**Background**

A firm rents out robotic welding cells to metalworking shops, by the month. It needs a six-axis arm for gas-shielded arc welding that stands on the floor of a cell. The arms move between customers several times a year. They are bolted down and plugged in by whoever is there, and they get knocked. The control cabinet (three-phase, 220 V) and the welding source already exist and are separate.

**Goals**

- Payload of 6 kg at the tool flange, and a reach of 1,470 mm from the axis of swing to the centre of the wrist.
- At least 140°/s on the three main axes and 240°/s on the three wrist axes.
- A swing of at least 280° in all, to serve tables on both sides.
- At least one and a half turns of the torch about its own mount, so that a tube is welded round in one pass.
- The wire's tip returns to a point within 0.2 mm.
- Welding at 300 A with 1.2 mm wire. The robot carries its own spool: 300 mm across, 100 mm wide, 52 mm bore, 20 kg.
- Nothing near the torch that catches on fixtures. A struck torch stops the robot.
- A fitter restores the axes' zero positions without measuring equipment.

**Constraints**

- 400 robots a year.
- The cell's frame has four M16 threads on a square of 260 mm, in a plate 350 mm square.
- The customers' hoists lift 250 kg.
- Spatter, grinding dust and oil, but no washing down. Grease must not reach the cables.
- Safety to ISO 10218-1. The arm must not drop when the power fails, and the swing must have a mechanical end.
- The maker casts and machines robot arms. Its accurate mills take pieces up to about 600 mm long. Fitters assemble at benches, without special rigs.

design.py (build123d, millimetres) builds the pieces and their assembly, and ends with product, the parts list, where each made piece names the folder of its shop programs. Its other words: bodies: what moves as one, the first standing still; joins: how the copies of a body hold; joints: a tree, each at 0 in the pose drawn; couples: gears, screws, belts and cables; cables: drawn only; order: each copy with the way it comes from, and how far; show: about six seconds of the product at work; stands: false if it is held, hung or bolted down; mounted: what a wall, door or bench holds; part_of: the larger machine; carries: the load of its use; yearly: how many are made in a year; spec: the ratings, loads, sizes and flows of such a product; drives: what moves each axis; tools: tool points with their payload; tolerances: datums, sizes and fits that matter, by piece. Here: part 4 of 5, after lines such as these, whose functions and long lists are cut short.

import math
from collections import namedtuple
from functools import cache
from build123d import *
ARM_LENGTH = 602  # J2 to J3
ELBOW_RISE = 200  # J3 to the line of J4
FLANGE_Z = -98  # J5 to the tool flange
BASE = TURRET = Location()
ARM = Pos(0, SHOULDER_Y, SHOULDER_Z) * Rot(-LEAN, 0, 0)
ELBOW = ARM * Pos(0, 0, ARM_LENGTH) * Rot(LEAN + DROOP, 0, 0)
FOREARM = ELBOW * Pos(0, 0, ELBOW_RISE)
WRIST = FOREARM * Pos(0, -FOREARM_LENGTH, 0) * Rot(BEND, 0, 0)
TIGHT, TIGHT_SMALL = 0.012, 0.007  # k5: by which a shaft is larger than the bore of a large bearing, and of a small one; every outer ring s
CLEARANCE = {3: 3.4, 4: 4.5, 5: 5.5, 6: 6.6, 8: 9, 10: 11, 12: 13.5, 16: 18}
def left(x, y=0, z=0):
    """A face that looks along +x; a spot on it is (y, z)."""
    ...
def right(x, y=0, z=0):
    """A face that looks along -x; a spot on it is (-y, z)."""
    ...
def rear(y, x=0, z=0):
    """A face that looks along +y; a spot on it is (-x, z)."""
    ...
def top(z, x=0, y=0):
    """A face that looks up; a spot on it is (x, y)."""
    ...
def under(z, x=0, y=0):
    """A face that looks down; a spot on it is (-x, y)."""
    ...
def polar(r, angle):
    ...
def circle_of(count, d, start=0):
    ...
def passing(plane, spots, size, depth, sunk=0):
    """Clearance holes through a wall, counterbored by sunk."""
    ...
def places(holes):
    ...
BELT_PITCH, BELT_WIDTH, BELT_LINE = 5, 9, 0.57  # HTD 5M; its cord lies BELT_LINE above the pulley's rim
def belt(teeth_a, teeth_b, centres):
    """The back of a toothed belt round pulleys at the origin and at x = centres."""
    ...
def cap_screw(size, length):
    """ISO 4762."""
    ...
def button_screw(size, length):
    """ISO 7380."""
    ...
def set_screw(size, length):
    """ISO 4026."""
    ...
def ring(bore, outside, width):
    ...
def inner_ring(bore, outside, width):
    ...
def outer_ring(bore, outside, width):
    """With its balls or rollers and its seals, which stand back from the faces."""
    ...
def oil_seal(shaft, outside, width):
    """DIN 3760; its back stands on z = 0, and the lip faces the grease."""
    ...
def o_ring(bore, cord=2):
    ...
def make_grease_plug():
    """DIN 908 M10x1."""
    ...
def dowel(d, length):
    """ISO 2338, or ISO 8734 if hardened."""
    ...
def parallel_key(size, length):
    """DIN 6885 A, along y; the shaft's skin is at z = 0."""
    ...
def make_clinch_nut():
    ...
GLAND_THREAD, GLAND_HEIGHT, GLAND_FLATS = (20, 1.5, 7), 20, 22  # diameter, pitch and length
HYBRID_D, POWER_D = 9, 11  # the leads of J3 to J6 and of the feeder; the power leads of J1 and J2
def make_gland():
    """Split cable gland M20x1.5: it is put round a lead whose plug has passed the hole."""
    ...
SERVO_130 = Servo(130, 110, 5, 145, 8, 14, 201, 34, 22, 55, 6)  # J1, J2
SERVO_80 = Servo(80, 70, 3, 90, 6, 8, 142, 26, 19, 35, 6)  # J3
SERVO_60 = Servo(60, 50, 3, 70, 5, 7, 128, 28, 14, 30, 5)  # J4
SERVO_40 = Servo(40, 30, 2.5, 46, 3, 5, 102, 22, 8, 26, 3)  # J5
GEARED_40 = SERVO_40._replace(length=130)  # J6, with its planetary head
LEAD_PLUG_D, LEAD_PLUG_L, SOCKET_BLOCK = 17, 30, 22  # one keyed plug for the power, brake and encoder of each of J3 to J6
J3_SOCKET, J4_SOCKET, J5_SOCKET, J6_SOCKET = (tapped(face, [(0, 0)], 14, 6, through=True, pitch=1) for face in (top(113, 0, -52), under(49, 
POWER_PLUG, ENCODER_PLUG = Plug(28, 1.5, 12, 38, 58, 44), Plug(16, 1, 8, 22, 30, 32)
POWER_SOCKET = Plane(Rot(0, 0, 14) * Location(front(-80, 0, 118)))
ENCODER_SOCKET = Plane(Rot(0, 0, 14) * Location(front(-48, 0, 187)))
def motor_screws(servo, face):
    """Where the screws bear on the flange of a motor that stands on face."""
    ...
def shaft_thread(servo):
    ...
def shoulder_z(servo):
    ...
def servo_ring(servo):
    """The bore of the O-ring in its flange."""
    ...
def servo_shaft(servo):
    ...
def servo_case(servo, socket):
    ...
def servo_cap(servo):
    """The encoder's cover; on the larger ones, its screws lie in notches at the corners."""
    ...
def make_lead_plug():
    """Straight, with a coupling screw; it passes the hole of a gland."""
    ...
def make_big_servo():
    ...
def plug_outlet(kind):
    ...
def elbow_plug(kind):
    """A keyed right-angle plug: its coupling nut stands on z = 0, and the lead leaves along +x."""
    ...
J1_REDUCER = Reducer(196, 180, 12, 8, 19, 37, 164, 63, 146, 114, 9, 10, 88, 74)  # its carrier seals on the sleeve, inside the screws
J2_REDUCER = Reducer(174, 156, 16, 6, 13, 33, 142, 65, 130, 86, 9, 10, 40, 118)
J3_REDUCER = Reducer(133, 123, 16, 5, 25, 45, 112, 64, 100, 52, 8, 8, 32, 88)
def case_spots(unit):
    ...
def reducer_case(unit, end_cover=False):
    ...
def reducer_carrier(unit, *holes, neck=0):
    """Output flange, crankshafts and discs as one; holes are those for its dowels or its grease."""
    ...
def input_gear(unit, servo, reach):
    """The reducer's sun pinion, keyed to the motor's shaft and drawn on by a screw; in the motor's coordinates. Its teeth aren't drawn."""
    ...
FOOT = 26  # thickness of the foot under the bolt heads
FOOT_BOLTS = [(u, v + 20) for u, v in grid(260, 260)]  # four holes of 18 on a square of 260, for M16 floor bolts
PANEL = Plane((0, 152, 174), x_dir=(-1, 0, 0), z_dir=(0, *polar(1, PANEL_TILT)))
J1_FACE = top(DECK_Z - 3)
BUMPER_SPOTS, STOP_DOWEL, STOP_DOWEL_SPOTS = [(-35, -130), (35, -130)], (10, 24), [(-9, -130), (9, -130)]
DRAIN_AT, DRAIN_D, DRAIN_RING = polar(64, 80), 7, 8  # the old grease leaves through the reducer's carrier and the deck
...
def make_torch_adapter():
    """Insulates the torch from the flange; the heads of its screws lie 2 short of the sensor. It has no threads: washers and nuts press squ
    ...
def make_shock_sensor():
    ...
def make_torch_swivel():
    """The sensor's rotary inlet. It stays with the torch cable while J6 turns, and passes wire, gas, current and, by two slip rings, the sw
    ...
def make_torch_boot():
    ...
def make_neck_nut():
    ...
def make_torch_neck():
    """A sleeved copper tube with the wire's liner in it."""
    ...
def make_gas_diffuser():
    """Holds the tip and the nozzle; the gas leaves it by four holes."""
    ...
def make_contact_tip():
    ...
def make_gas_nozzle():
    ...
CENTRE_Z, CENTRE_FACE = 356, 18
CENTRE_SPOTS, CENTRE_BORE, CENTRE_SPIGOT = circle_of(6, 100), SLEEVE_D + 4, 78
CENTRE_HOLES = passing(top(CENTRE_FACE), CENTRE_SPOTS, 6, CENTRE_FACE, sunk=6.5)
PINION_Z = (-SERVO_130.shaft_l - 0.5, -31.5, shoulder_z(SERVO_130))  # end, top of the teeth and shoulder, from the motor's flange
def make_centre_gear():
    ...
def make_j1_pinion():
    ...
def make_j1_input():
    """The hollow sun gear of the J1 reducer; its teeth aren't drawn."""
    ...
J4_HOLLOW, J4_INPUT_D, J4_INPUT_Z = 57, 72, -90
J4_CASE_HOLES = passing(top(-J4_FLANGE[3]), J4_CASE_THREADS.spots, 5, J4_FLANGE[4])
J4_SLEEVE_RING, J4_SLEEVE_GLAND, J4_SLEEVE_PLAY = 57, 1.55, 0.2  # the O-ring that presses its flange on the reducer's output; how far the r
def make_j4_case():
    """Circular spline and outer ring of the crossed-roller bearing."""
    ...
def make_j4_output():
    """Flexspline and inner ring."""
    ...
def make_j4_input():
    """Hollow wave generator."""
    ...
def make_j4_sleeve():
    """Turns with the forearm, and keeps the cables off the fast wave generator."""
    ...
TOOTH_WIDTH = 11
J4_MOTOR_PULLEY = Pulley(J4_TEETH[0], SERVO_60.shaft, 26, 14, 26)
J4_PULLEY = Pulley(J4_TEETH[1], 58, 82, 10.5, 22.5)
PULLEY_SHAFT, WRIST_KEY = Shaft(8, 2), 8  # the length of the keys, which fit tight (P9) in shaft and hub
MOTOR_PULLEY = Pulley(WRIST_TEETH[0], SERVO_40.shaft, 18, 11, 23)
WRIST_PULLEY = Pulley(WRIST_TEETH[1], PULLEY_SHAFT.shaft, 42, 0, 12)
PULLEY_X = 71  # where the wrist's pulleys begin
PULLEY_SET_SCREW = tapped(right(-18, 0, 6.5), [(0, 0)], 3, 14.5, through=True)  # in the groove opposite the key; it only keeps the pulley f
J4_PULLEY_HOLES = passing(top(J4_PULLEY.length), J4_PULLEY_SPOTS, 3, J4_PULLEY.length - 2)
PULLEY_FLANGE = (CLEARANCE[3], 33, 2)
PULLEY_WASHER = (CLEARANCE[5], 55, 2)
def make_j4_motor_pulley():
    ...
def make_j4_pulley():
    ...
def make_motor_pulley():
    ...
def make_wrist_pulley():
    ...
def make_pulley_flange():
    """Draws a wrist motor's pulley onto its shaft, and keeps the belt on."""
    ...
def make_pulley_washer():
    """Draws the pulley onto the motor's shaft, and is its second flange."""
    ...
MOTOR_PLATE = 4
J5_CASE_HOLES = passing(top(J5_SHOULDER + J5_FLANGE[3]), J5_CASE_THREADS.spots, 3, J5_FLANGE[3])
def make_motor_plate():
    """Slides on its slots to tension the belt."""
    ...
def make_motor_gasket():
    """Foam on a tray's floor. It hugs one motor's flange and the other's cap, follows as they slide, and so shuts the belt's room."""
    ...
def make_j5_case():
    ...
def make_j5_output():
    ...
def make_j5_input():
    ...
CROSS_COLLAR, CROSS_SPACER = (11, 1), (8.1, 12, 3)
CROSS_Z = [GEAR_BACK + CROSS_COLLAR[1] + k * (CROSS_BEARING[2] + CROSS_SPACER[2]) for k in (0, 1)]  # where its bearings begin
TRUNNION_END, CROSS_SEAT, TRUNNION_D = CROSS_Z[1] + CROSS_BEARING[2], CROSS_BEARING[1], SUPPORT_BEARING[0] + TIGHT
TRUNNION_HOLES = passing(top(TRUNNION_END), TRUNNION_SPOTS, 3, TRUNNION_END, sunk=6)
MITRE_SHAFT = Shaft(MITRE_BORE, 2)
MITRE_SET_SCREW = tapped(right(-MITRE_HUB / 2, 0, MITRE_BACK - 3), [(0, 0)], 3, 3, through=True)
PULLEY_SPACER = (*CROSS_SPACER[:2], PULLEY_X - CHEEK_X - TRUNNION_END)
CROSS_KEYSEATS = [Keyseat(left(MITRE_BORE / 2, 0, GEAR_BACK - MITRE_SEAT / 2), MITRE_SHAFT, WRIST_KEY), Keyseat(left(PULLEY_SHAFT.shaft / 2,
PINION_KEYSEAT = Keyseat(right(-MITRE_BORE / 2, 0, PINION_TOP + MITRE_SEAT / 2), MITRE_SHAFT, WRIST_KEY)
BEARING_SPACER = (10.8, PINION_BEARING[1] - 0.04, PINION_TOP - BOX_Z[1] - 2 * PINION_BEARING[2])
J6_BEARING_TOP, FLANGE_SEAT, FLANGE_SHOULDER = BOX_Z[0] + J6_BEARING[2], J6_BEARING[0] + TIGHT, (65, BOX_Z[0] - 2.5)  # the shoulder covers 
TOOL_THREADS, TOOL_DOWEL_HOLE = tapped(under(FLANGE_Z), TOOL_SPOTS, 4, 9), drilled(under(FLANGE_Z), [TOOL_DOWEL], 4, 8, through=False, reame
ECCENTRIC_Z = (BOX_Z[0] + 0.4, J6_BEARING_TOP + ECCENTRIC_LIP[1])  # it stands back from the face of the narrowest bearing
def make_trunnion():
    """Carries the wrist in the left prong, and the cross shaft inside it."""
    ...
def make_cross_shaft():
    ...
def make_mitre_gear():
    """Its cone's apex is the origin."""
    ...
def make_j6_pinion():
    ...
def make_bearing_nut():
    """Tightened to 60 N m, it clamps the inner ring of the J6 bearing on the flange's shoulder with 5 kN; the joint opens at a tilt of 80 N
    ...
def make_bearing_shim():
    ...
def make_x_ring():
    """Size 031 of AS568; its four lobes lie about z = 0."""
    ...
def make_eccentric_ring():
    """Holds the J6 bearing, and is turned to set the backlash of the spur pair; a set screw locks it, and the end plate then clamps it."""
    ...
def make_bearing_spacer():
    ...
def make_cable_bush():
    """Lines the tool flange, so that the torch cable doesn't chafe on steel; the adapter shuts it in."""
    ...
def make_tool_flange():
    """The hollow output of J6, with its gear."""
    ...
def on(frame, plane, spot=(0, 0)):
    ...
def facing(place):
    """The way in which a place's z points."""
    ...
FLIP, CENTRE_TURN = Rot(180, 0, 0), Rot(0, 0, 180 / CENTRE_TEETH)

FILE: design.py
J1_UNIT, J2_UNIT, J3_UNIT = on(BASE, J1_FACE), on(TURRET, J2_FACE), on(ELBOW, J3_FACE)
J2_CASE, J3_CASE = on(ARM, right(J2_X)), on(ARM, right(J3_X, 0, ARM_LENGTH))
J4_UNIT, J5_UNIT, J5_OUT = on(ELBOW, J4_FACE), on(FOREARM, right(-CHEEK_X, TIP_Y)), on(WRIST, right(-CHEEK_X))
J1_MOTOR, J2_MOTOR = on(TURRET, J1_MOTOR_FACE), on(TURRET, J2_MOTOR_FACE)
J3_MOTOR, J4_MOTOR = on(ELBOW, J3_MOTOR_FACE) * Rot(0, 0, 180), on(ELBOW, J4_MOTOR_FACE)
J5_MOTOR, J6_MOTOR = on(FOREARM, J5_MOTOR_FACE), on(FOREARM, J6_MOTOR_FACE)
POWER_PLUGS = [on(J1_MOTOR, POWER_SOCKET) * Rot(0, 0, 180), on(J2_MOTOR, POWER_SOCKET) * Rot(0, 0, 30)]
ENCODER_PLUGS = [on(J1_MOTOR, ENCODER_SOCKET) * Rot(0, 0, 180), on(J2_MOTOR, ENCODER_SOCKET)]
LEAD_PLUGS = [on(motor, socket.plane) for motor, socket in ((J3_MOTOR, J3_SOCKET), (J4_MOTOR, J4_SOCKET), (J5_MOTOR, J5_SOCKET), (J6_MOTOR, J6_SOCKET))]
J4_WHEEL, J4_MOTOR_WHEEL = on(J4_UNIT, under(J4_INPUT_Z + 2)), J4_MOTOR * Pos(0, 0, shoulder_z(SERVO_60)) * FLIP
MOTOR_PLATES = [on(FOREARM, right(-PAD_X, J5_MOTOR_Y, WRIST_MOTOR_Z)), on(FOREARM, left(PAD_X, J6_MOTOR_Y, WRIST_MOTOR_Z))]
MOTOR_WHEELS = [motor * Pos(0, 0, shoulder_z(SERVO_40)) * FLIP for motor in (J5_MOTOR, J6_MOTOR)]
TRUNNION = on(WRIST, CHEEK_FACE)
CROSS, PINION = TRUNNION * Rot(0, 0, 180 / MITRE_TEETH), WRIST * Pos(PINION_X, 0, 0)
WRIST_WHEELS = [shaft * Pos(0, 0, PULLEY_X - CHEEK_X) for shaft in (J5_UNIT, CROSS)]
MITRES = [CROSS * Pos(0, 0, PINION_X - CHEEK_X), PINION * FLIP * Rot(0, 0, 180)]
WRIST_KEYS = [*[on(CROSS, seat.plane) for seat in CROSS_KEYSEATS], on(PINION, PINION_KEYSEAT.plane)]
CROSS_BEARINGS = [TRUNNION * Pos(0, 0, z) for z in CROSS_Z]
PINION_BEARINGS = [PINION * Pos(0, 0, z) for z in (BOX_Z[1], PINION_TOP - PINION_BEARING[2])]
SUPPORT = on(FOREARM, left(PAD_X - SUPPORT_BEARING[2], TIP_Y))
BELT_X = PULLEY_X + WRIST_PULLEY.length - (TOOTH_WIDTH - BELT_WIDTH) / 2
J4_BELT = J4_UNIT * Pos(0, 0, J4_INPUT_Z + 3 - J4_PULLEY.length) * Rot(0, 0, J4_ANGLE)
J5_BELT, J6_BELT = (on(FOREARM, left(x, TIP_Y)) * Rot(0, 0, math.degrees(math.asin(WRIST_MOTOR_Z / c))) for x, c in ((-BELT_X, J5_CENTRES), (BELT_X - BELT_WIDTH, J6_CENTRES)))
PLATE_AT = on(BASE, PANEL)
PLATE_OUT, BOARD = on(PLATE_AT, PLATE_FACE), on(PLATE_AT, under(PLATE - BOARD_GAP, *BOARD_AT))
CONNECTORS, BATTERY_BOX = [PLATE_OUT * Pos(*spot) for spot in CONNECTOR_AT], PLATE_OUT * Pos(*BATTERY_AT)
POSTS, EARTH = [PLATE_AT * Pos(*spot) for spot in POST_THREADS.spots], on(PLATE_AT, under(0, *EARTH_AT))
POST_TIES = [post * Rot(0, 0, turn) * Pos(0, (d + POST_D) / 2, -TIE_DEPTH) * Rot(0, 0, 180) for post, turn, d in zip(POSTS, TIE_TURNS, (HARNESS_D, WELD_CABLE_D))]
SOCKET_BACK = on(PLATE_AT, under(0, *WELD_SOCKET_AT)) * Rot(0, 0, -LUG_TURN)
WELD_LUG = SOCKET_BACK * Pos(0, 0, SOCKET_BARREL[1] - PLATE)
REST_TOP = on(on(TURRET, HARNESS_PAD), left(REST_TIE, 0, REST_Z))
RATING, DRAIN, CLAMPS = on(BASE, RATING_FACE), on(BASE, DRAIN_FACE), [ARM * Pos(RAIL_X, RAIL_Y, z) for z in CLAMP_Z]
J1_PLUGS = [on(TURRET, J1_PLUG_FACE), on(TURRET, J1_OUTLET_FACE)]
GREASE_PLUGS = [on(TURRET, J2_PLUG_FACE), on(ARM, ARM_PLUG_FACE), on(ARM, J3_PLUG_FACE), on(ELBOW, J3_INLET_FACE)]
STUD_NUTS = [on(TURRET, SPOOL_FACE.offset(-BRACKET)) * FLIP, on(TURRET, DISC_FACE) * FLIP]
CLINCH_NUTS = [ELBOW * place * Pos(0, 0, -FRAME) * FLIP for holes in (HOOD_NUTS, HINGE_NUTS, DRIVE_NUTS) for place in places(holes)]
LATCH = on(ELBOW, right(FEEDER_X[0], *LATCH_AT))
GLANDS = [ELBOW * place for place in places(OUTLET_THREADS)]
COUPLING, FEEDER_PLUG = on(TURRET, DISC_FACE.offset(DISC_COLLAR[1])), on(ELBOW, FEEDER_PLUG_FACE)
FRAME_INSIDE = on(ELBOW, FRAME_FRONT.offset(-FRAME))
VALVE, TERMINALS = FRAME_INSIDE * Pos(*VALVE_SPOT), FRAME_INSIDE * Pos(sum(u for u, _ in TERMINAL_SPOTS) / 2, TERMINAL_SPOTS[0][1])
HINGES = [on(ELBOW, top(FEEDER_Z[1], HINGE_X, y)) for y in HINGE_Y]
PANES = [on(ELBOW, left(FEEDER_X[0] + SHEET, DOOR_MIDDLE)), on(ELBOW, right(FEEDER_X[0] + 2 * SHEET, DOOR_MIDDLE))]
END_WASHER = (CLEARANCE[6], 30, 3)
J2_REACH, J3_REACH = 91.5, 76  # of the input gears, from the motor's flange


def face_ring(place):
    """An O-ring's place in a groove of the face at z = 0."""
    return place * Pos(0, 0, 0.78)


def dowels(frame, holes, size):
    """Half of each stands in its hole."""
    return [frame * place * Pos(0, 0, -size[1] / 2) * dowel(*size) for place in places(holes)]


def case_ring(place, unit):
    return place * Pos(0, 0, unit.flange_to + 5.35)


# ================================================================ screws
# Blackened cap screws and the zinc-flake ones of the reducers' cases are of class 12.9, plated ones of 8.8; those of the torch adapter are tightened to 2 N m only.
# Every screw, set screw and nut goes in with a medium threadlocker, and each plug with thread sealant.
Screws = namedtuple("Screws", "body standard size length places")
CAP, BUTTON, GRUB = "ISO4762", "ISO7380", "ISO4026"


def screws(body, frames, holes, length, over=0, standard=CAP):
    """One in each hole; over is what lies between the head and a tapped hole."""
    size = holes.thread or next(size for size, d in CLEARANCE.items() if d == holes.d)
    return Screws(body, standard, size, length, [frame * place * Pos(0, 0, over - holes.sunk) for frame in (frames if isinstance(frames, list) else [frames]) for place in places(holes)])


def case_holes(unit):
    return passing(under(unit.flange_from), case_spots(unit), unit.screw, 0)


def flange_holes(servo):
    return motor_screws(servo, top(0))


SCREWS = {
    "Bumper screw": screws("base", BASE, BUMPER_HOLES, 25),
    "Panel screw": screws("base", BASE, PANEL_THREADS, 12, PLATE),
    "Connector screw": screws("base", PLATE_AT, PLATE_THREADS, 8, 4),
    "Battery box screw": screws("base", PLATE_AT, BATTERY_THREADS, 8, 4),
    "Earth screw": screws("base", EARTH, passing(top(EARTH_LUG[2]), [(0, 0)], 5, 0), 6),
    "Board screw": screws("base", BOARD, passing(top(BOARD_THICK), BOARD_SPOTS, 3, 0), 8),
    "J1 carrier screw": screws("base", BASE, J1_CARRIER_HOLES, 35),
    "J1 case screw": screws("turret", J1_UNIT, case_holes(J1_REDUCER), 30),
    "Centre gear screw": screws("centre gear", CENTRE_TURN * Pos(0, 0, CENTRE_Z), CENTRE_HOLES, 20),
    "J1 pinion screw": screws("J1 rotor", J1_MOTOR, shaft_thread(SERVO_130), 16, END_WASHER[2] + 0.5),
    "J1 motor screw": screws("turret", J1_MOTOR, flange_holes(SERVO_130), 25),
    "J2 carrier screw": screws("turret", TURRET, J2_CARRIER_HOLES, 25),
    "J2 case screw": screws("arm", J2_CASE, case_holes(J2_REDUCER), 30),
    "J2 input screw": screws("J2 rotor", J2_MOTOR, shaft_thread(SERVO_130), 20, 10),
    "J2 motor screw": screws("turret", J2_MOTOR, flange_holes(SERVO_130), 25),
    "Zero block screw": screws("turret", on(TURRET, ZERO_BLOCK_FACE), ZERO_BLOCK_HOLES, 30),
    "Pointer screw": screws("turret", on(TURRET, ZERO_BLOCK_FACE), POINTER_THREADS, 5, SHEET, BUTTON),
    "Skirt screw": screws("turret", TURRET, SKIRT_THREAD, 8),
    "Guide screw": screws("turret", TURRET, GUIDE_HOLES, 10, 0, BUTTON),
    "Rest screw": screws("turret", TURRET, HARNESS_THREADS, 8, REST),
    "Bracket screw": screws("turret", TURRET, BRACKET_THREADS, 16, BRACKET),
    "Disc screw": screws("turret", on(TURRET, DISC_FACE), DISC_HOLES, 18),
    "Rail screw": screws("arm", ARM, RAIL_THREADS, 8, RAIL, BUTTON),
    "J3 case screw": screws("arm", J3_CASE, case_holes(J3_REDUCER), 30),
    "J3 carrier screw": screws("elbow", ELBOW, J3_CARRIER_HOLES, 25, J3_RING[2]),
    "Stop bush screw": screws("elbow", ELBOW, STOP_BUSH_THREAD, 20, STOP_BUSH[2]),
    "J3 input screw": screws("J3 rotor", J3_MOTOR, shaft_thread(SERVO_80), 20, 10),
    "J3 motor screw": screws("elbow", J3_MOTOR, flange_holes(SERVO_80), 18),
    "J4 case screw": screws("elbow", J4_UNIT, J4_CASE_HOLES, 25),
    "J4 pulley screw": screws("J4 input", J4_WHEEL, J4_PULLEY_HOLES, 25),
    "J4 motor screw": screws("elbow", ELBOW, J4_MOTOR_THREADS, 14, SERVO_60.flange + J4_MOTOR_WASHER[2]),
    "J4 washer screw": screws("J4 rotor", J4_MOTOR, shaft_thread(SERVO_60), 12, PULLEY_WASHER[2] + 0.5),
    "Belt cover screw": screws("elbow", on(ELBOW, ELBOW_REAR), BELT_COVER_HOLES, 12),
    "Guard screw": screws("elbow", ELBOW, GUARD_THREADS, 8, SHEET, BUTTON),
    "Hatch screw": screws("elbow", ELBOW, HATCH_THREADS, 6, SHEET, BUTTON),
    "Side lid screw": screws("elbow", ELBOW, LID_THREADS, 8, SHEET, BUTTON),
    "Collar screw": screws("elbow", on(ELBOW, GLAND_FACE), GLAND_HOLES, 20),
    "Shelf screw": screws("elbow", ELBOW, FEEDER_THREADS, 20, SHELF),
    "Frame screw": screws("elbow", ELBOW, SHELF_THREADS._replace(spots=SHELF_SPOTS[:2]), 8, FRAME, BUTTON),
    "Bulkhead screw": screws("elbow", ELBOW, SHELF_THREADS._replace(spots=SHELF_SPOTS[2:]), 10, 2 * FRAME, BUTTON),
    "Feed drive screw": screws("elbow", ELBOW, DRIVE_HOLES, 10),
    "Terminal screw": screws("elbow", TERMINALS, TERMINAL_THREADS, 10, FRAME, BUTTON),
    "Hood screw": screws("elbow", ELBOW, HOOD_HOLES, 6, 0, BUTTON),
    "Hinge screw": screws("elbow", ELBOW, HINGE_HOLES, 8, HINGE_LEAF, BUTTON),
    "Door screw": screws("feeder door", ELBOW, DOOR_HOLES, 8, HINGE_LEAF, BUTTON),
    "J4 output screw": screws("forearm", FOREARM, J4_OUTPUT_HOLES, 25),
    "J5 case screw": screws("forearm", J5_UNIT, J5_CASE_HOLES, 12),
    "J5 output screw": screws("wrist", WRIST, J5_OUTPUT_HOLES, 16),
    "J5 motor screw": screws("forearm", J5_MOTOR, flange_holes(SERVO_40), 8),
    "J6 motor screw": screws("forearm", J6_MOTOR, flange_holes(SERVO_40), 8),
    "J5 plate screw": screws("forearm", FOREARM, J5_PLATE_THREADS, 12, MOTOR_PLATE),

    "J6 plate screw": screws("forearm", FOREARM, J6_PLATE_THREADS, 12, MOTOR_PLATE),
    "J5 flange screw": screws("J5 rotor", J5_MOTOR, shaft_thread(SERVO_40), 8, PULLEY_FLANGE[2] + 1, BUTTON),
    "J6 flange screw": screws("J6 rotor", J6_MOTOR, shaft_thread(SERVO_40), 8, PULLEY_FLANGE[2] + 1, BUTTON),
    "J5 pulley set screw": screws("J5 input", WRIST_WHEELS[0], PULLEY_SET_SCREW, 10, -4, GRUB),
    "J6 pulley set screw": screws("cross shaft", WRIST_WHEELS[1], PULLEY_SET_SCREW, 10, -4, GRUB),
    "Cross shaft set screw": screws("cross shaft", MITRES[0], MITRE_SET_SCREW, 2.5, 0, GRUB),
    "Pinion set screw": screws("J6 pinion", MITRES[1], MITRE_SET_SCREW, 2.5, 0, GRUB),
    "Spacer set screw": screws("wrist", WRIST, SPACER_THREAD, 12, 12 + BEARING_SPACER[1] / 2 + SPACER_THREAD.plane.origin.Y, GRUB),
    "Eccentric set screw": screws("wrist", WRIST, ECCENTRIC_THREAD, 5, 5 + ECCENTRIC_D / 2 + ECCENTRIC_THROW - BOX_Y[1], GRUB),
    "Wrist grease screw": screws("wrist", WRIST, WRIST_PORTS, 6, 0, BUTTON),
    "Mitre grease screw": screws("wrist", WRIST, MITRE_PORT, 6, 0, BUTTON),
    "Trunnion screw": screws("wrist", TRUNNION, TRUNNION_HOLES, 30),
    "End plate screw": screws("wrist", WRIST, END_HOLES, 12),
    "Corner screw": screws("wrist", WRIST, CORNER_HOLES, 16),
    "Left cover screw": screws("forearm", FOREARM, LEFT_THREADS, 14, COVER_SEAT_X - RIM_X),
    "Right cover screw": screws("forearm", FOREARM, RIGHT_THREADS, 14, COVER_SEAT_X - RIM_X),
    "Left blanking screw": screws("forearm", FOREARM, TOOLING_HOLES[0], 6, 0, BUTTON),
    "Right blanking screw": screws("forearm", FOREARM, TOOLING_HOLES[1], 6, 0, BUTTON),
    "Tip blanking screw": screws("forearm", FOREARM, TIP_THREAD, 8, 0, BUTTON),
    "Adapter screw": screws("flange", WRIST, ADAPTER_HOLES, 12, M4_WASHER[2], BUTTON),
    "Sensor screw": screws("flange", WRIST, SENSOR_HOLES, 25, SENSOR_FLANGE),
}


@cache
def screw(standard, size, length):
    return {CAP: cap_screw, BUTTON: button_screw, GRUB: set_screw}[standard](size, length)


def fitted(name):
    kind = SCREWS[name]
    return [place * screw(kind.standard, kind.size, kind.length) for place in kind.places]


# ================================================================ cables
def cable(d, finish, *runs):
    """Each run is a body, a frame and points in it; a point may have its direction after it, or takes it from its neighbours."""
    stops = [(body, (frame * Pos(*p[:3])).position, p[3:] and (frame * Pos(*p[3:])).position - frame.position) for body, frame, *points in runs for p in points]
    through = []
    for k, (body, here, way) in enumerate(stops):
        if not isinstance(way, Vector):
            back, ahead = here - stops[k - 1][1], stops[k + 1][1] - here
            way = back / back.length**2 + ahead / ahead.length**2
        through.append([body, list(here), list(way.normalized())])
    return {"d": d, "finish": finish, "through": through}


def up_j1(x, y):
    """The straight run through the cable guide of J1."""
    return ("base", BASE, (x, y, GUIDE_Z[0], 0, 0, 1)), ("turret", TURRET, (x, y, GUIDE_Z[2] - GUIDE_MOUTH, 0, 0, 1))


def along_rail(k):
    x, y = RAIL_CABLES[k]
    return ("arm", ARM, *[(RAIL_X + x, RAIL_Y + y, z, 0, 0, 1) for z in RAIL_Z])


def from_connector(k, u, v):
    return ("base", CONNECTORS[k], (u, v, -16, 0, 0, -1))


def tied(k):
    return ("base", POST_TIES[k], (0, 0, 0, 0, 0, -1))


def on_rest(k):
    return ("turret", REST_TOP, (*REST_CABLES[k], 0, 0, 0, 1))


def into_plug(place, kind):
    return ("turret", on(place, plug_outlet(kind)), (0, 0, 0, 0, 0, -1))


def into_servo(body, axis):
    return (body, LEAD_PLUGS[axis - 3], (0, 0, LEAD_PLUG_L, 0, 0, -1))


def through_gland(k):
    """From its place in the end of the harness, in the elbow's neck."""
    y, z = HARNESS_LAY[k]
    return ("elbow", ELBOW, (SPLIT[0], SPLIT[1] + y, SPLIT[2] + z, 1, 0, 0)), ("elbow", GLANDS[k], *[(0, 0, z, 0, 0, 1) for z in (-GLAND_THREAD[2], GLAND_HEIGHT)])


def through_j4(x, z):
    return ("elbow", ELBOW, (x, -24, ELBOW_RISE + z, 0, -1, 0)), ("forearm", FOREARM, (x, -175, z, 0, -1, 0))


SPLIT, HARNESS_IN_J1 = (-56, *list(GLAND_FACE.origin)[1:]), polar(9.5, 200)
HARNESS_LOOP = [(70, 21, 112, 0.57, -0.74, -0.35), (84, -47, 68, -0.28, -0.79, -0.59), (44, -87, 35, -0.86, -0.36, -0.36), (-19, -91, 24, -0.96, 0.23, 0.06), (-70, -62, 42, -0.6, 0.67, 0.5),
                (-87, -15, 90, 0.14, 0.62, 0.78), (-41, 11, 165, 0.71, -0.13, 0.66)]
J2_LOOP = [(-120, 117, 480, -0.37, 0.74, -0.56), (-144, 155, 413, -0.26, 0.1, -0.96), (-163, 131, 339, -0.2, -0.64, -0.74), (-176, 60, 304, -0.1, -0.99, -0.06),
           (-181, -16, 330, -0.06, -0.74, 0.66), (-191, -70, 391, -0.17, -0.68, 0.71), (-200, -111, 460, 0, -0.19, 0.98), (-193, -96, 539, 0.14, 0.52, 0.84)]
J3_LOOP = [(-186, 34, -45, 0.07, 0.99, -0.08), (-169, 112, -64, 0.26, 0.93, -0.25), (-150, 191, -67, 0.19, 0.93, 0.31), (-138, 251, -14, 0.1, 0.43, 0.9), (-134, 255, 67, 0, -0.33, 0.94),
           (-139, 201, 126, -0.14, -0.89, 0.43), (-159, 123, 137, -0.27, -0.96, -0.04), (-177, 42, 134, -0.13, -0.99, 0), (-178, -40, 129, 0.12, -0.96, -0.27), (-146, -103, 91, 0.69, -0.55, -0.47)]
HARNESS_LAY = [(0, 0), *[circle_of(5, 17, 42)[k] for k in (3, 4, 1, 2, 0)]]  # in the order of the glands
LEAD, SLEEVED = "black rubber", "#a9adb3 plastic"
# The controller and the welding source stand in cabinets of their own; their cables end at the pedestal's panel. Both stop channels cut the servo
# contactor, the brake supply, the arc and the wire feed there.
# Rails: 220 V three-phase from six servo drivers (peak 24 A for J1 and J2, on three contacts a phase; 10 A for J3, 7 A for J4, 3 A for J5 and J6), on the lower connector;
#   24 V 4 A for the six brakes, one output each, in the motors' leads; 5 V 1 A for the six encoders and their serial pairs, on the upper connector;
#   3.6 V from the battery box through the battery board, which keeps the encoders' counts; 24 V 5 A from the welding source for the feed motor
#   and the gas valve; 24 V on a safety input for the shock sensor; 350 A of welding current on its own socket; earth on the panel's screw, and through a core of each lead on every motor's case.
# J1 and J2 have a power lead (4 x 2.5 + 2 x 0.5 mm2) and an encoder lead each. The arm's harness holds the gas hose, the screened hybrid leads of J3 to J6 (12 cores each)
#   and the feeder's lead with the sensor's pair; it parts in the elbow's neck. It is made up on the bench and drawn in from the panel, its plugs one after the other.
# The six cables that pass J1 are torsion-rated (180 degrees a metre), and each lies in a loose loop in the pedestal, so that more than 0.9 m of it shares the twist
# The harness has 750 of free length over J2 and 930 over J3, so that it flexes on a radius of 3.5 diameters or more through both ranges.
# The torch cable holds wire liner, current, gas and the sensor's pair. It ends in the sensor's rotary inlet, so that only J4 twists it. It is 12 longer than the straight way
#   and lies loose between the prongs, where it bows as J5 turns: its radius is 120 with the torch square, and 70 at the end of the range. Its guard spring isn't drawn
# The fuses of all rails but the cells' are in the cabinets.
CABLES = [
    cable(HARNESS_D, SLEEVED, from_connector(1, -16, -4), tied(0), ("base", BASE, *HARNESS_LOOP), *up_j1(*HARNESS_IN_J1),
          on_rest(0), ("turret", TURRET, *J2_LOOP), along_rail(0), ("elbow", ELBOW, *J3_LOOP, (-77, *SPLIT[1:], 1, 0, 0), (*SPLIT, 1, 0, 0))),
    cable(WELD_CABLE_D, LEAD, ("base", WELD_LUG, (0, LUG_REACH, LUG_LENGTH, 0, 0, 1)), tied(1), ("base", BASE, (-13, -36, 81), (48, -53, 41), (98, 16, 17), (62, 100, 57), (40, 105, 87)), *up_j1(*polar(17, 20)),
          ("turret", TURRET, (7, 17, 467)), on_rest(1), ("turret", TURRET, (-125, 159, 474), (-213, 98, 364), (-216, 27, 377), (-215, -26, 417), (-201, -58, 505)), along_rail(1),
          ("elbow", ELBOW, (-201, 53, -70), (-185, 157, -79), (-171, 229, -43), (-163, 257, 27), (-162, 229, 95), (-169, 147, 114), (-176, 63, 106), (-140, 8, 108), (-59, -14, 112), (-2, -21, 120),
           (WELD_INLET[0], FEEDER_Y[0] + 2, WELD_INLET[1], 0, 1, 0), (67, 95, 157, 0, 0.45, 0.89))),
    cable(POWER_D, LEAD, from_connector(1, 8, 8), ("base", BASE, (41, 23, 146), (43, -70, 73), (-50, -39, 17), (-69, 31, 87), (-23, 29, 165)), *up_j1(*polar(19, 86)),
          ("turret", TURRET, (4, 54, 477), (2, 56, 482), (-11, 58, 504)), into_plug(POWER_PLUGS[0], POWER_PLUG)),
    cable(POWER_D, LEAD, from_connector(1, 22, -7), ("base", BASE, (-39, 56, 161), (-78, 10, 164), (-75, -76, 90), (20, -88, 78), (54, -42, 143)), *up_j1(*polar(19, -46)),
          ("turret", TURRET, (12, -20, 444), (46, -89, 498), (112, -75, 500)), into_plug(POWER_PLUGS[1], POWER_PLUG)),
    cable(6, LEAD, from_connector(0, 0, 6), ("base", BASE, (47, 63, 199), (72, -7, 173), (61, -84, 121), (-39, -88, 90), (-72, -6, 153)), *up_j1(*polar(22, 120)),
          ("turret", TURRET, (-7, 42, 461), (-4, 68, 483), (14, 92, 559)), into_plug(ENCODER_PLUGS[0], ENCODER_PLUG)),
    cable(6, LEAD, from_connector(0, 14, -6), ("base", BASE, (46, 49, 181), (84, -27, 138), (58, -95, 66), (-48, -88, 55), (-43, -28, 144)), *up_j1(*polar(22, -80)),
          ("turret", TURRET, (7, -34, 470), (41, -74, 500), (118, -68, 504)), into_plug(ENCODER_PLUGS[1], ENCODER_PLUG)),
    cable(9, LEAD, from_connector(0, -18, -6), ("base", BASE, (48, 73, 161), HARNESS_LOOP[0])),  # signals into the harness
    cable(7, LEAD, ("base", PLATE_OUT, (*GAS_INLET_AT, -20, 0, 0, -1)), ("base", BASE, (10, 66, 116), HARNESS_LOOP[0])),  # gas into the harness
    cable(3, "#9acd32 plastic", ("base", PLATE_AT, (*EARTH_AT, -6, 0, 0, -1), (EARTH_AT[0], -4, -20, 0, -1, 0)), ("base", CONNECTORS[1], (29, 13, -16, 0, 0, 1))),
    cable(3, "red plastic", ("base", BATTERY_BOX, (0, 0, -59, 0, 0, -1), (8, 24, -75)), ("base", BOARD, (*BOARD_IN, BOARD_THICK, 0, 0, -1))),
    cable(4, LEAD, ("base", BOARD, (*BOARD_OUT, BOARD_THICK, 0, 0, 1), (34, 10, 32)), ("base", CONNECTORS[0], (27, 10, -16, 0, 0, 1))),
    cable(7, LEAD, *through_gland(0), ("elbow", ELBOW, (128, -138, 59), (181, -89, 74), (163, -42, 117)), ("elbow", VALVE, (0, 0, 24, 0, 0, -1))),  # gas
    cable(HYBRID_D, LEAD, *through_gland(1), ("elbow", ELBOW, (126, -95, 53), (155, -73, 51)), into_servo("elbow", 3)),
    cable(HYBRID_D, LEAD, *through_gland(3), into_servo("elbow", 4)),
    cable(HYBRID_D, LEAD, *through_gland(2), ("elbow", ELBOW, (117, -50, 73), (116, -22, 103), (111, -18, 169), (88, 10, 246), (36, 25, 243), (13, 9, 226)), *through_j4(5.5, 17),
          ("forearm", FOREARM, (26, -281, 5), (38, -400, 8, 0, -1, 0.1), (4, -438, 24, -1, 0, 0.4)), into_servo("forearm", 5)),
    cable(HYBRID_D, LEAD, *through_gland(5), ("elbow", ELBOW, (107, -41, 95), (96, -7, 139), (81, -11, 192), (63, 9, 259), (21, 31, 261), (-5, 16, 229)), *through_j4(-5.5, 17), into_servo("forearm", 6)),
    cable(HYBRID_D, LEAD, *through_gland(4), ("elbow", FEEDER_PLUG, (0, 0, -9, 0, 0, 1))),
    cable(HYBRID_D, LEAD, ("elbow", FEEDER_PLUG, (0, 0, 56, 0, 0, 1)),
          ("elbow", ELBOW, (161, -88, 18), (173, -43, 43), (145, -6, 95), (115, 5, 139), (LEAD_INLET[0], FEEDER_Y[0], LEAD_INLET[1], 0, 1, 0), (97, 74, 178), (84, 62, 231, -0.2, -0.6, 0.8))),
    cable(5, LEAD, ("elbow", ELBOW, (64, 64, 240, 0, 1, 0), (65, 119, 231), (64, DOOR_MIDDLE, WIRE_Z + 1, 0, 0, -1))),  # feed motor
    cable(4, LEAD, ("elbow", ELBOW, (96, 64, 240, 0, 1, 0), (108, 91, 206), (102, 72, 148, 0, 0, -1))),  # gas valve
    cable(6, LEAD, ("elbow", VALVE, (0, 0, -40, 0, 0, -1)), ("elbow", ELBOW, (72, 111, 127, -1, 0, 0), (BULKHEAD_X, *HOSE_WAY, -1, 0, 0), (-14, 89, 138), (0, DOOR_MIDDLE - 90, WIRE_Z - 13, 0, 0, 1))),  # gas on to the torch
    cable(3, LEAD, ("elbow", ELBOW, (50, 64, 240, 0, 1, 0), (44, 94, 198), (44, 85, 148), (BULKHEAD_X, HOSE_WAY[0], HOSE_WAY[1] + 5, -1, 0, 0), (-30, 68, 184, 0, -0.45, 1),
                    (-13, DOOR_MIDDLE - 90, WIRE_Z, 1, 0, 0))),  # the sensor's pair on to the torch
    cable(TORCH_CABLE_D, LEAD, ("elbow", ELBOW, (0, DOOR_MIDDLE - 100, WIRE_Z, 0, -1, 0)), *through_j4(0, 0), ("forearm", FOREARM, (0, -340, -22, 0, -1, 0), (0, -470, 24, 0, -0.9, 0.45)),
          ("torch swivel", WRIST, *[(0, 0, z, 0, 0, -1) for z in (BOX_Z[0], SWIVEL_Z[1])])),
    cable(16, LEAD, ("turret", COUPLING, (0, 0, 68, 0, 0, 1)), ("turret", TURRET, (258, 304, 776, 0.3, 0.52, 0.8))),  # bend sleeve of the wire conduit
    cable(9, LEAD, ("turret", TURRET, (258, 304, 776, 0.3, 0.52, 0.8), (311, 385, 867), (362, 457, 896), (439, 594, 927), (400, 800, 990), (180, 850, 1110)),
          ("elbow", ELBOW, (14, 480, 168), (0, FEEDER_Y[1], WIRE_Z, 0, -1, 0), (0, DOOR_MIDDLE + 84, WIRE_Z, 0, -1, 0))),
]


if __name__ == "__main__":
    big_servo, big_rotor, wrist_rotor = make_big_servo(), servo_shaft(SERVO_130), servo_shaft(SERVO_40)
    assembly = Compound(children=[
        BASE * make_pedestal(),  # Pedestal-1
        *[on(BASE, top(FOOT), spot) * make_floor_bolt() for spot in FOOT_BOLTS],  # Floor bolt
        RATING * make_rating_plate(),  # Rating plate-1
        *[RATING * Pos(*spot, RATING_PLATE[2]) * make_rating_stud() for spot in RATING_SPOTS],  # Rating stud
        *dowels(BASE, STOP_DOWEL_HOLES, (STOP_DOWEL[0] + TIGHT, STOP_DOWEL[1])),  # Stop dowel
        BASE * make_stop_block(),  # Stop block-1
        *[on(BASE, face) * make_j1_bumper() for face in STOP_FLANKS],  # J1 bumper
        face_ring(on(BASE, DRAIN_SEAT.plane) * FLIP) * o_ring(DRAIN_RING),  # Drain O-ring-1
        DRAIN * make_grease_plug(),  # Drain plug-1
        PLATE_AT * make_connector_plate(),  # Connector plate-1
        CONNECTORS[0] * base_connector(male=False),  # Signal connector-1
        CONNECTORS[1] * base_connector(male=True),  # Base connector-1
        BATTERY_BOX * make_battery_box(),  # Battery box-1
        PLATE_OUT * Pos(*WELD_SOCKET_AT) * make_weld_socket(),  # Weld socket-1
        SOCKET_BACK * lock_nut(*SOCKET_NUT),  # Weld socket nut-1
        WELD_LUG * make_weld_lug(),  # Weld lug-1
        WELD_LUG * Pos(0, 0, LUG_PALM[1]) * ring(*LUG_WASHER),  # Lug washer-1
        WELD_LUG * Pos(0, 0, LUG_PALM[1] + LUG_WASHER[2]) * lock_nut(*LUG_NUT),  # Lug nut-1
        SOCKET_BACK * make_lug_boot(),  # Lug boot-1
        PLATE_OUT * Pos(*GAS_INLET_AT) * make_gas_inlet(),  # Gas inlet-1
        *[PLATE_AT * place * FLIP * ring(3, STANDOFF_HOLES.d, BOARD_GAP) for place in places(STANDOFF_HOLES)],  # Standoff
        *[place * make_tie_post() for place in POSTS],  # Tie post
        POST_TIES[0] * post_tie(HARNESS_D),  # Harness tie-1
        POST_TIES[1] * post_tie(WELD_CABLE_D),  # Weld cable tie-1
        EARTH * ring(*EARTH_LUG),  # Earth lug-1
        BOARD * make_battery_board(),  # Battery board-1
        Pos(0, 0, SLEEVE_Z[0]) * make_j1_sleeve(),  # J1 sleeve-1
        J1_UNIT * reducer_carrier(J1_REDUCER, CARRIER_DRAIN, neck=CENTRE_BORE),  # J1 reducer carrier-1
        J1_UNIT * reducer_case(J1_REDUCER),  # J1 reducer case-1
        CENTRE_TURN * make_j1_input(),  # J1 reducer input-1
        face_ring(J1_UNIT) * o_ring(J1_REDUCER.seal),  # J1 carrier O-ring-1
        case_ring(J1_UNIT, J1_REDUCER) * o_ring(J1_REDUCER.pilot - 3.5),  # J1 case O-ring-1
        CENTRE_TURN * Pos(0, 0, CENTRE_Z) * make_centre_gear(),  # Centre gear-1
        Pos(0, 0, J1_BEARING_Z) * inner_ring(*J1_BEARING),  # Centre bearing inner-1
        Pos(0, 0, J1_BEARING_Z) * outer_ring(*J1_BEARING),  # Centre bearing outer-1
        TURRET * make_turret(),  # Turret-1
        on(TURRET, under(J1_SEAL_Z)) * oil_seal(*J1_SEAL),  # J1 oil seal-1
        *[place * big_servo for place in (J1_MOTOR, J2_MOTOR)],  # Large servo
        *[place * big_rotor for place in (J1_MOTOR, J2_MOTOR)],  # Large servo rotor
        *[face_ring(place) * o_ring(servo_ring(SERVO_130)) for place in (J1_MOTOR, J2_MOTOR)],  # Large servo O-ring
        *[place * elbow_plug(POWER_PLUG) for place in POWER_PLUGS],  # Power plug
        *[place * elbow_plug(ENCODER_PLUG) for place in ENCODER_PLUGS],  # Encoder plug
        J1_MOTOR * make_j1_pinion(),  # J1 pinion-1
        on(J1_MOTOR, under(PINION_Z[0])) * ring(*END_WASHER),  # End washer-1
        J2_UNIT * reducer_carrier(J2_REDUCER),  # J2 reducer carrier-1
        J2_CASE * reducer_case(J2_REDUCER, end_cover=True),  # J2 reducer case-1
        J2_MOTOR * input_gear(J2_REDUCER, SERVO_130, J2_REACH),  # J2 reducer input-1
        face_ring(J2_UNIT) * o_ring(J2_REDUCER.seal),  # J2 carrier O-ring-1
        case_ring(J2_CASE, J2_REDUCER) * o_ring(J2_REDUCER.pilot - 3.5),  # J2 case O-ring-1
        *[place * make_grease_plug() for place in J1_PLUGS],  # J1 grease plug
        *[place * make_grease_plug() for place in GREASE_PLUGS],  # Grease plug
        TURRET * make_cable_guide(),  # Cable guide-1
        on(TURRET, HARNESS_PAD) * make_harness_rest(),  # Harness rest-1
        REST_TOP * make_rest_tie(),  # Rest tie-1
        on(TURRET, ZERO_BLOCK_FACE) * make_zero_block(),  # Zero block-1
        *dowels(TURRET, ZERO_DOWEL_HOLES, ZERO_DOWEL),  # Zero dowel
        on(TURRET, ZERO_BLOCK_FACE.offset(ZERO_BLOCK[2])) * make_zero_pointer(),  # Zero pointer-1
        on(TURRET, J2_BUFFER_FACE) * make_j2_buffer(),  # J2 buffer-1
        TURRET * make_spool_bracket(),  # Spool bracket-1
        on(TURRET, SPOOL_FACE) * make_spool_spindle(),  # Spool spindle-1
        on(TURRET, SPOOL_FACE) * make_spool_hub(),  # Spool hub-1
        on(TURRET, DISC_FACE) * make_conduit_disc(),  # Conduit disc-1
        COUPLING * make_conduit_coupling(),  # Conduit coupling-1
        *[place * lock_nut(12, 18, 10.8) for place in STUD_NUTS],  # Stud nut
        ARM * make_lower_arm(),  # Lower arm-1
        ARM * make_cable_rail(),  # Cable rail-1
        *[place * make_cable_saddle() for place in CLAMPS],  # Cable saddle
        *[place * make_band_clamp() for place in CLAMPS],  # Band clamp
        J3_UNIT * reducer_carrier(J3_REDUCER, CARRIER_DOWEL_HOLES),  # J3 reducer carrier-1
        J3_CASE * reducer_case(J3_REDUCER),  # J3 reducer case-1
        J3_MOTOR * input_gear(J3_REDUCER, SERVO_80, J3_REACH),  # J3 reducer input-1
        face_ring(J3_UNIT) * o_ring(J3_REDUCER.seal),  # J3 carrier O-ring-1
        case_ring(J3_CASE, J3_REDUCER) * o_ring(J3_REDUCER.pilot - 3.5),  # J3 case O-ring-1
        ELBOW * make_elbow_housing(),  # Elbow housing-1
        ELBOW * places(J3_DOWEL_HOLES)[0] * Pos(0, 0, J3_DOWEL[1] / 2) * FLIP * make_j3_dowel(),  # J3 dowel-1
        on(ELBOW, J3_RING_FACE) * make_pressure_ring(),  # Pressure ring-1
        on(ELBOW, STOP_BUSH_FACE) * ring(*STOP_BUSH),  # Stop bush-1
        J3_MOTOR * servo_case(SERVO_80, J3_SOCKET),  # J3 servo-1
        J3_MOTOR * servo_cap(SERVO_80),  # J3 encoder-1
        J3_MOTOR * servo_shaft(SERVO_80),  # J3 servo rotor-1
        face_ring(J3_MOTOR) * o_ring(servo_ring(SERVO_80)),  # J3 servo O-ring-1

        J4_MOTOR * servo_case(SERVO_60, J4_SOCKET),  # J4 servo-1
        J4_MOTOR * servo_cap(SERVO_60),  # J4 encoder-1
        J4_MOTOR * servo_shaft(SERVO_60),  # J4 servo rotor-1
        face_ring(J4_MOTOR) * o_ring(servo_ring(SERVO_60)),  # J4 servo O-ring-1
        *[J4_MOTOR * place * ring(*J4_MOTOR_WASHER) for place in places(flange_holes(SERVO_60))],  # J4 motor washer
        J4_MOTOR_WHEEL * make_j4_motor_pulley(),  # J4 motor pulley-1
        J4_MOTOR_WHEEL * Pos(0, 0, J4_MOTOR_PULLEY.length) * make_pulley_washer(),  # Pulley washer-1
        J4_UNIT * make_j4_case(),  # J4 reducer case-1
        J4_UNIT * make_j4_output(),  # J4 reducer output-1
        J4_UNIT * make_j4_input(),  # J4 reducer input-1
        J4_WHEEL * make_j4_pulley(),  # J4 pulley-1
        J4_BELT * belt(*J4_TEETH[::-1], J4_CENTRES),  # J4 belt-1
        on(ELBOW, J4_SEAL_SEAT.plane) * FLIP * oil_seal(*J4_SEAL),  # J4 oil seal-1
        on(ELBOW, ELBOW_REAR) * make_belt_cover(),  # Belt cover-1
        on(ELBOW, ELBOW_REAR.offset(BELT_COVER)) * FLIP * oil_seal(*J4_REAR_SEAL),  # Sleeve seal-1
        ELBOW * make_lead_guard(),  # Lead guard-1
        FEEDER_PLUG * make_feeder_socket(),  # Feeder socket-1
        FEEDER_PLUG * Pos(0, 0, -SHEET) * FLIP * lock_nut(24, 27, 4),  # Socket nut-1
        ELBOW * make_hatch_lid(),  # Hatch lid-1
        on(ELBOW, LID_FACE) * make_side_lid(),  # Side lid-1
        on(ELBOW, GLAND_FACE) * make_harness_collar(),  # Harness collar-1
        on(ELBOW, GLAND_FACE) * ring(*HARNESS_GROMMET),  # Harness grommet-1
        *[place * make_gland() for place in GLANDS],  # Cable gland
        ELBOW * make_feeder_shelf(),  # Feeder shelf-1
        ELBOW * make_feeder_frame(),  # Feeder frame-1
        ELBOW * make_feeder_bulkhead(),  # Feeder bulkhead-1
        *[place * make_clinch_nut() for place in CLINCH_NUTS],  # Clinch nut
        ELBOW * make_feed_drive(),  # Feed drive-1
        *[on(ELBOW, face, spot) * make_grommet() for face, spot in GROMMETS],  # Grommet
        VALVE * make_gas_valve(),  # Gas valve-1
        VALVE * Pos(0, 0, FRAME) * lock_nut(10, 14, 4),  # Valve nut-1
        TERMINALS * make_terminal_block(),  # Terminal block-1
        ELBOW * make_feeder_hood(),  # Feeder hood-1
        ELBOW * make_feeder_door(),  # Feeder door-1
        *[place * make_door_pane() for place in PANES],  # Door pane
        LATCH * make_door_latch(),  # Door latch-1
        LATCH * make_latch_bolt(),  # Latch bolt-1
        *[place * hinge_leaf([(-16, -6), (6, 16)], True) for place in HINGES],  # Hinge fixed leaf
        *[place * Rot(0, 0, 180) * hinge_leaf([(-5.9, 5.9)], False) for place in HINGES],  # Hinge moving leaf
        *[ELBOW * place * Pos(0, 0, -SHEET) * FLIP * lock_nut(*M4_NUT) for place in places(DOOR_HOLES)],  # Door nut
        FOREARM * make_forearm(),  # Forearm-1
        on(FOREARM, ROOT_FACE.offset(-J4_SLEEVE_FLANGE[1])) * make_j4_sleeve(),  # J4 sleeve-1
        face_ring(on(FOREARM, ROOT_FACE.offset(-J4_SLEEVE_FLANGE[1]))) * o_ring(J4_SLEEVE_RING),  # J4 sleeve O-ring-1
        on(FOREARM, rear(ROOT_Y)) * ring(*WEAR_SLEEVE),  # Wear sleeve-1
        J5_MOTOR * servo_case(SERVO_40, J5_SOCKET),  # J5 servo-1
        J5_MOTOR * servo_cap(SERVO_40),  # J5 encoder-1
        J5_MOTOR * wrist_rotor,  # J5 servo rotor-1
        J6_MOTOR * servo_case(GEARED_40, J6_SOCKET),  # J6 servo-1
        J6_MOTOR * servo_cap(GEARED_40),  # J6 encoder-1
        J6_MOTOR * servo_shaft(GEARED_40),  # J6 servo rotor-1
        *[place * make_lead_plug() for place in LEAD_PLUGS],  # Lead plug
        *[place * Pos(0, 0, TRAY_X - PAD_X) * make_motor_gasket() for place in MOTOR_PLATES],  # Motor gasket
        *[place * make_motor_plate() for place in MOTOR_PLATES],  # Motor plate
        *[place * make_motor_pulley() for place in MOTOR_WHEELS],  # Motor pulley
        *[place * Pos(0, 0, MOTOR_PULLEY.length) * make_pulley_flange() for place in MOTOR_WHEELS],  # Pulley flange
        *[place * make_wrist_pulley() for place in WRIST_WHEELS],  # Wrist pulley
        J5_BELT * belt(*WRIST_TEETH[::-1], J5_CENTRES),  # J5 belt-1
        J6_BELT * belt(*WRIST_TEETH[::-1], J6_CENTRES),  # J6 belt-1
        J5_UNIT * make_j5_case(),  # J5 reducer case-1
        J5_OUT * make_j5_output(),  # J5 reducer output-1
        J5_UNIT * make_j5_input(),  # J5 reducer input-1
        SUPPORT * inner_ring(*SUPPORT_BEARING),  # Support bearing inner-1
        SUPPORT * outer_ring(*SUPPORT_BEARING),  # Support bearing outer-1
        SUPPORT * Pos(0, 0, -SUPPORT_SEAL[2] - 1) * oil_seal(*SUPPORT_SEAL),  # J5 oil seal-1
        FOREARM * make_left_cover(),  # Left cover-1
        FOREARM * make_right_cover(),  # Right cover-1
        WRIST * make_wrist_housing(),  # Wrist housing-1
        TRUNNION * make_trunnion(),  # Trunnion-1
        CROSS * make_cross_shaft(),  # Cross shaft-1
        *[place * inner_ring(*CROSS_BEARING) for place in CROSS_BEARINGS],  # Cross bearing inner
        *[place * outer_ring(*CROSS_BEARING) for place in CROSS_BEARINGS],  # Cross bearing outer
        CROSS_BEARINGS[0] * Pos(0, 0, CROSS_BEARING[2]) * ring(*CROSS_SPACER),  # Cross spacer-1
        CROSS * Pos(0, 0, TRUNNION_END) * ring(*PULLEY_SPACER),  # Pulley spacer-1
        *[place * make_mitre_gear() for place in MITRES],  # Mitre gear
        *[place * Pos(0, 0, MITRE_BACK) * ring(*MITRE_SHIM) for place in MITRES],  # Mitre shim
        *[place * parallel_key(MITRE_SHAFT, WRIST_KEY) for place in WRIST_KEYS],  # Wrist key
        PINION * make_j6_pinion(),  # J6 pinion-1
        *[place * inner_ring(*PINION_BEARING) for place in PINION_BEARINGS],  # Pinion bearing inner
        *[place * outer_ring(*PINION_BEARING) for place in PINION_BEARINGS],  # Pinion bearing outer
        PINION_BEARINGS[0] * Pos(0, 0, PINION_BEARING[2]) * make_bearing_spacer(),  # Bearing spacer-1
        WRIST * make_tool_flange(),  # Tool flange-1
        on(WRIST, top(BOX_Z[0])) * inner_ring(*J6_BEARING),  # J6 bearing inner-1
        on(WRIST, top(BOX_Z[0])) * outer_ring(*J6_BEARING),  # J6 bearing outer-1
        on(WRIST, top(J6_BEARING_TOP)) * make_bearing_nut(),  # Bearing nut-1
        on(WRIST, top(ECCENTRIC_Z[1], 0, ECCENTRIC_THROW)) * make_bearing_shim(),  # Bearing shim-1
        on(WRIST, X_RING_GROOVE.plane.offset(-X_RING_GROOVE.depth / 2)) * make_x_ring(),  # J6 X-ring-1
        WRIST * Pos(0, ECCENTRIC_THROW) * make_eccentric_ring(),  # Eccentric ring-1
        WRIST * make_end_plate(),  # End plate-1
        on(WRIST, END_PLATE_FACE) * FLIP * oil_seal(*J6_SEAL),  # J6 oil seal-1
        on(WRIST, top(FLANGE_Z - 5), TOOL_DOWEL) * dowel(TOOL_DOWEL_HOLE.d, 12),  # Tool dowel-1
        WRIST * make_cable_bush(),  # Cable bush-1
        WRIST * make_torch_adapter(),  # Torch adapter-1
        *[WRIST * place * Pos(0, 0, -ADAPTER_HOLES.sunk) * ring(*M4_WASHER) for place in places(ADAPTER_HOLES)],  # Adapter washer
        *[WRIST * seat * lock_nut(*M4_NUT) for seat in NUT_SEATS],  # Sensor nut
        WRIST * make_torch_swivel(),  # Torch swivel-1
        WRIST * make_shock_sensor(),  # Shock sensor-1
        WRIST * make_torch_boot(),  # Torch boot-1
        WRIST * make_neck_nut(),  # Neck nut-1
        WRIST * make_torch_neck(),  # Torch neck-1
        on(WRIST, NOZZLE) * make_gas_diffuser(),  # Gas diffuser-1
        on(WRIST, NOZZLE) * make_contact_tip(),  # Contact tip-1
        on(WRIST, NOZZLE) * make_gas_nozzle(),  # Gas nozzle-1
        *fitted("Bumper screw"),  # Bumper screw
        *fitted("Panel screw"),  # Panel screw
        *fitted("Connector screw"),  # Connector screw
        *fitted("Battery box screw"),  # Battery box screw
        *fitted("Earth screw"),  # Earth screw
        *fitted("Board screw"),  # Board screw
        *fitted("J1 carrier screw"),  # J1 carrier screw
        *fitted("J1 case screw"),  # J1 case screw
        *fitted("Centre gear screw"),  # Centre gear screw
        *fitted("J1 pinion screw"),  # J1 pinion screw
        *fitted("J1 motor screw"),  # J1 motor screw
        *fitted("J2 carrier screw"),  # J2 carrier screw
        *fitted("J2 case screw"),  # J2 case screw
        *fitted("J2 input screw"),  # J2 input screw
        *fitted("J2 motor screw"),  # J2 motor screw
        *fitted("Zero block screw"),  # Zero block screw
        *fitted("Pointer screw"),  # Pointer screw
        *fitted("Skirt screw"),  # Skirt screw
        *fitted("Guide screw"),  # Guide screw
        *fitted("Rest screw"),  # Rest screw
        *fitted("Bracket screw"),  # Bracket screw
        *fitted("Disc screw"),  # Disc screw
        *fitted("Rail screw"),  # Rail screw
        *fitted("J3 case screw"),  # J3 case screw
        *fitted("J3 carrier screw"),  # J3 carrier screw
        *fitted("Stop bush screw"),  # Stop bush screw
        *fitted("J3 input screw"),  # J3 input screw
        *fitted("J3 motor screw"),  # J3 motor screw
        *fitted("J4 case screw"),  # J4 case screw
        *fitted("J4 pulley screw"),  # J4 pulley screw
        *fitted("J4 motor screw"),  # J4 motor screw
        *fitted("J4 washer screw"),  # J4 washer screw
        *fitted("Belt cover screw"),  # Belt cover screw
        *fitted("Guard screw"),  # Guard screw
        *fitted("Hatch screw"),  # Hatch screw
        *fitted("Side lid screw"),  # Side lid screw
        *fitted("Collar screw"),  # Collar screw
        *fitted("Shelf screw"),  # Shelf screw
        *fitted("Frame screw"),  # Frame screw
        *fitted("Bulkhead screw"),  # Bulkhead screw
        *fitted("Feed drive screw"),  # Feed drive screw
        *fitted("Terminal screw"),  # Terminal screw
        *fitted("Hood screw"),  # Hood screw
        *fitted("Hinge screw"),  # Hinge screw
        *fitted("Door screw"),  # Door screw
        *fitted("J4 output screw"),  # J4 output screw
        *fitted("J5 case screw"),  # J5 case screw
        *fitted("J5 output screw"),  # J5 output screw
        *fitted("J5 motor screw"),  # J5 motor screw
        *fitted("J6 motor screw"),  # J6 motor screw
        *fitted("J5 plate screw"),  # J5 plate screw
        *fitted("J6 plate screw"),  # J6 plate screw
        *fitted("J5 flange screw"),  # J5 flange screw
        *fitted("J6 flange screw"),  # J6 flange screw
        *fitted("J5 pulley set screw"),  # J5 pulley set screw
        *fitted("J6 pulley set screw"),  # J6 pulley set screw
        *fitted("Cross shaft set screw"),  # Cross shaft set screw
        *fitted("Pinion set screw"),  # Pinion set screw
        *fitted("Spacer set screw"),  # Spacer set screw
        *fitted("Eccentric set screw"),  # Eccentric set screw
        *fitted("Wrist grease screw"),  # Wrist grease screw
        *fitted("Mitre grease screw"),  # Mitre grease screw
        *fitted("Trunnion screw"),  # Trunnion screw
        *fitted("End plate screw"),  # End plate screw
        *fitted("Corner screw"),  # Corner screw
        *fitted("Left cover screw"),  # Left cover screw
        *fitted("Right cover screw"),  # Right cover screw
        *fitted("Left blanking screw"),  # Left blanking screw
        *fitted("Right blanking screw"),  # Right blanking screw
        *fitted("Tip blanking screw"),  # Tip blanking screw
        *fitted("Adapter screw"),  # Adapter screw
        *fitted("Sensor screw"),  # Sensor screw
    ])


# ================================================================ product
BLACK, GREY, GREEN, SLATE = "#26262a paint", "#b4bfc3 paint", "#9fd21f paint", "#596274 paint"
DARK, RUBBER = "blackened steel", "black rubber"
ZINC_FLAKE, PLATED = ("J2 case screw", "J3 case screw"), ("J1 motor screw", "J4 motor screw", "End plate screw", "Corner screw", "Sensor screw", "Collar screw", "Stop bush screw")
J1_RATIO, J2_RATIO, J3_RATIO, J4_RATIO, J5_RATIO, J6_HEAD = 35, 105, 105, 50, 80, 8  # of the bought reducers
BEARS = {"J1": (420, 1050), "J2": (560, 1400), "J3": (220, 550), "J4": (51, 127), "J5": (29, 56), "J6": (4.5, 8)}  # rated and peak N m of the reducers, and of the J6 gears
J1_GEAR, J2_GEAR, J3_GEAR = (f"{kind}cycloidal reducer {ratio}:1, {BEARS[axis][0]} N m" for kind, ratio, axis in (("hollow ", J1_RATIO, "J1"), ("", J2_RATIO, "J2"), ("", J3_RATIO, "J3")))
J4_GEAR, J5_GEAR = (f"{kind}strain wave reducer {ratio}:1 with crossed-roller bearing, {BEARS[axis][0]} N m" for kind, ratio, axis in (("hollow ", J4_RATIO, "J4"), ("", J5_RATIO, "J5")))
LARGE_SERVO, J3_SERVO, J4_SERVO, J5_SERVO = (f"AC servo motor {size} with brake and absolute encoder, 220 V {watts} W" for size, watts in ((130, 2000), (80, 750), (60, 400), (40, 100)))
J6_SERVO = f"{J5_SERVO}, geared {J6_HEAD}:1"
TORCH, SENSOR = "MIG torch neck 350 A with nut, diffuser, tip and nozzle", "endless-turning torch shock sensor with switch, boot and rotary inlet, 350 A"
SPOOL_ADAPTER, BUTT_HINGE = "spool adapter for 52 mm bores, with friction brake", "butt hinge 32 x 42"
SLIDE_LATCH, GREASE_PLUG, CABLE_TIE = "flush snap-in slide latch 22 x 36, sprung", "screw plug DIN 908 M10x1", "cable tie 4.8 x 200"


def made(folder, material, finish):
    return {"folder": folder, "material": material, "finish": finish}


def bought(name, grams, finish="steel", material="steel", threads=()):
    return {"bought": name, "grams": grams, "finish": finish, "material": material, **({"threads": list(threads)} if threads else {})}


def thread(male, d, pitch, z0, z1, face=Plane.XY):
    return [{"male": male, "d": d, "pitch": pitch, "from": list(face.offset(z0).origin), "to": list(face.offset(z1).origin)}]


def plug_thread(male, kind, face=Plane.XY):
    return thread(male, kind.thread, kind.pitch, 0, kind.depth, face)


def seal(sizes, grams):
    return bought("oil seal DIN 3760 {} x {} x {}".format(*sizes), grams, RUBBER, "rubber NBR")


def bearing(name, kind, grams):
    return {f"{name} {part}": bought(kind, round(grams * share)) if grams else {"bought": kind} for part, share in (("inner", 0.35), ("outer", 0.65))}


def bought_screw(name, kind):
    grade = "" if kind.standard != CAP else " 8.8" if name in PLATED else " 12.9"
    return {"bought": f"{kind.standard} M{kind.size}x{kind.length}{grade}", "finish": "zinc steel" if kind.standard == BUTTON or name in ZINC_FLAKE + PLATED else DARK}


def copies(name, count=0):
    return [f"{name}-{k + 1}" for k in range(count or len(SCREWS[name].places))]


def one(*names):
    return [name if name[-1].isdigit() else f"{name}-1" for name in names]


def rings(name, k=1):
    return f"{name} inner-{k}", f"{name} outer-{k}"


def hinge(name, parent, body, place, **more):
    return {"name": name, "type": "hinge", "on": parent, "moves": body, "at": list(place.position), "axis": facing(place), **more}


def rotor(body, parent, place):
    return hinge(body, parent, body, place)


def put(place, travel, *names):
    """They come from the side to which the z of place points, or from the opposite one if travel is negative."""
    return {"put": [name if name[0] == "@" else one(name)[0] for name in names], "from": [math.copysign(1, travel) * v for v in facing(place)], "travel": abs(travel)}


def led(place, name, *moves):
    """It comes round corners; moves lead from its seat outward, along the axes of place."""
    return {"put": one(name), "path": [list((place * Pos(*move)).position - place.position) for move in moves]}


def first(*names):
    return {"put": one(*names)}
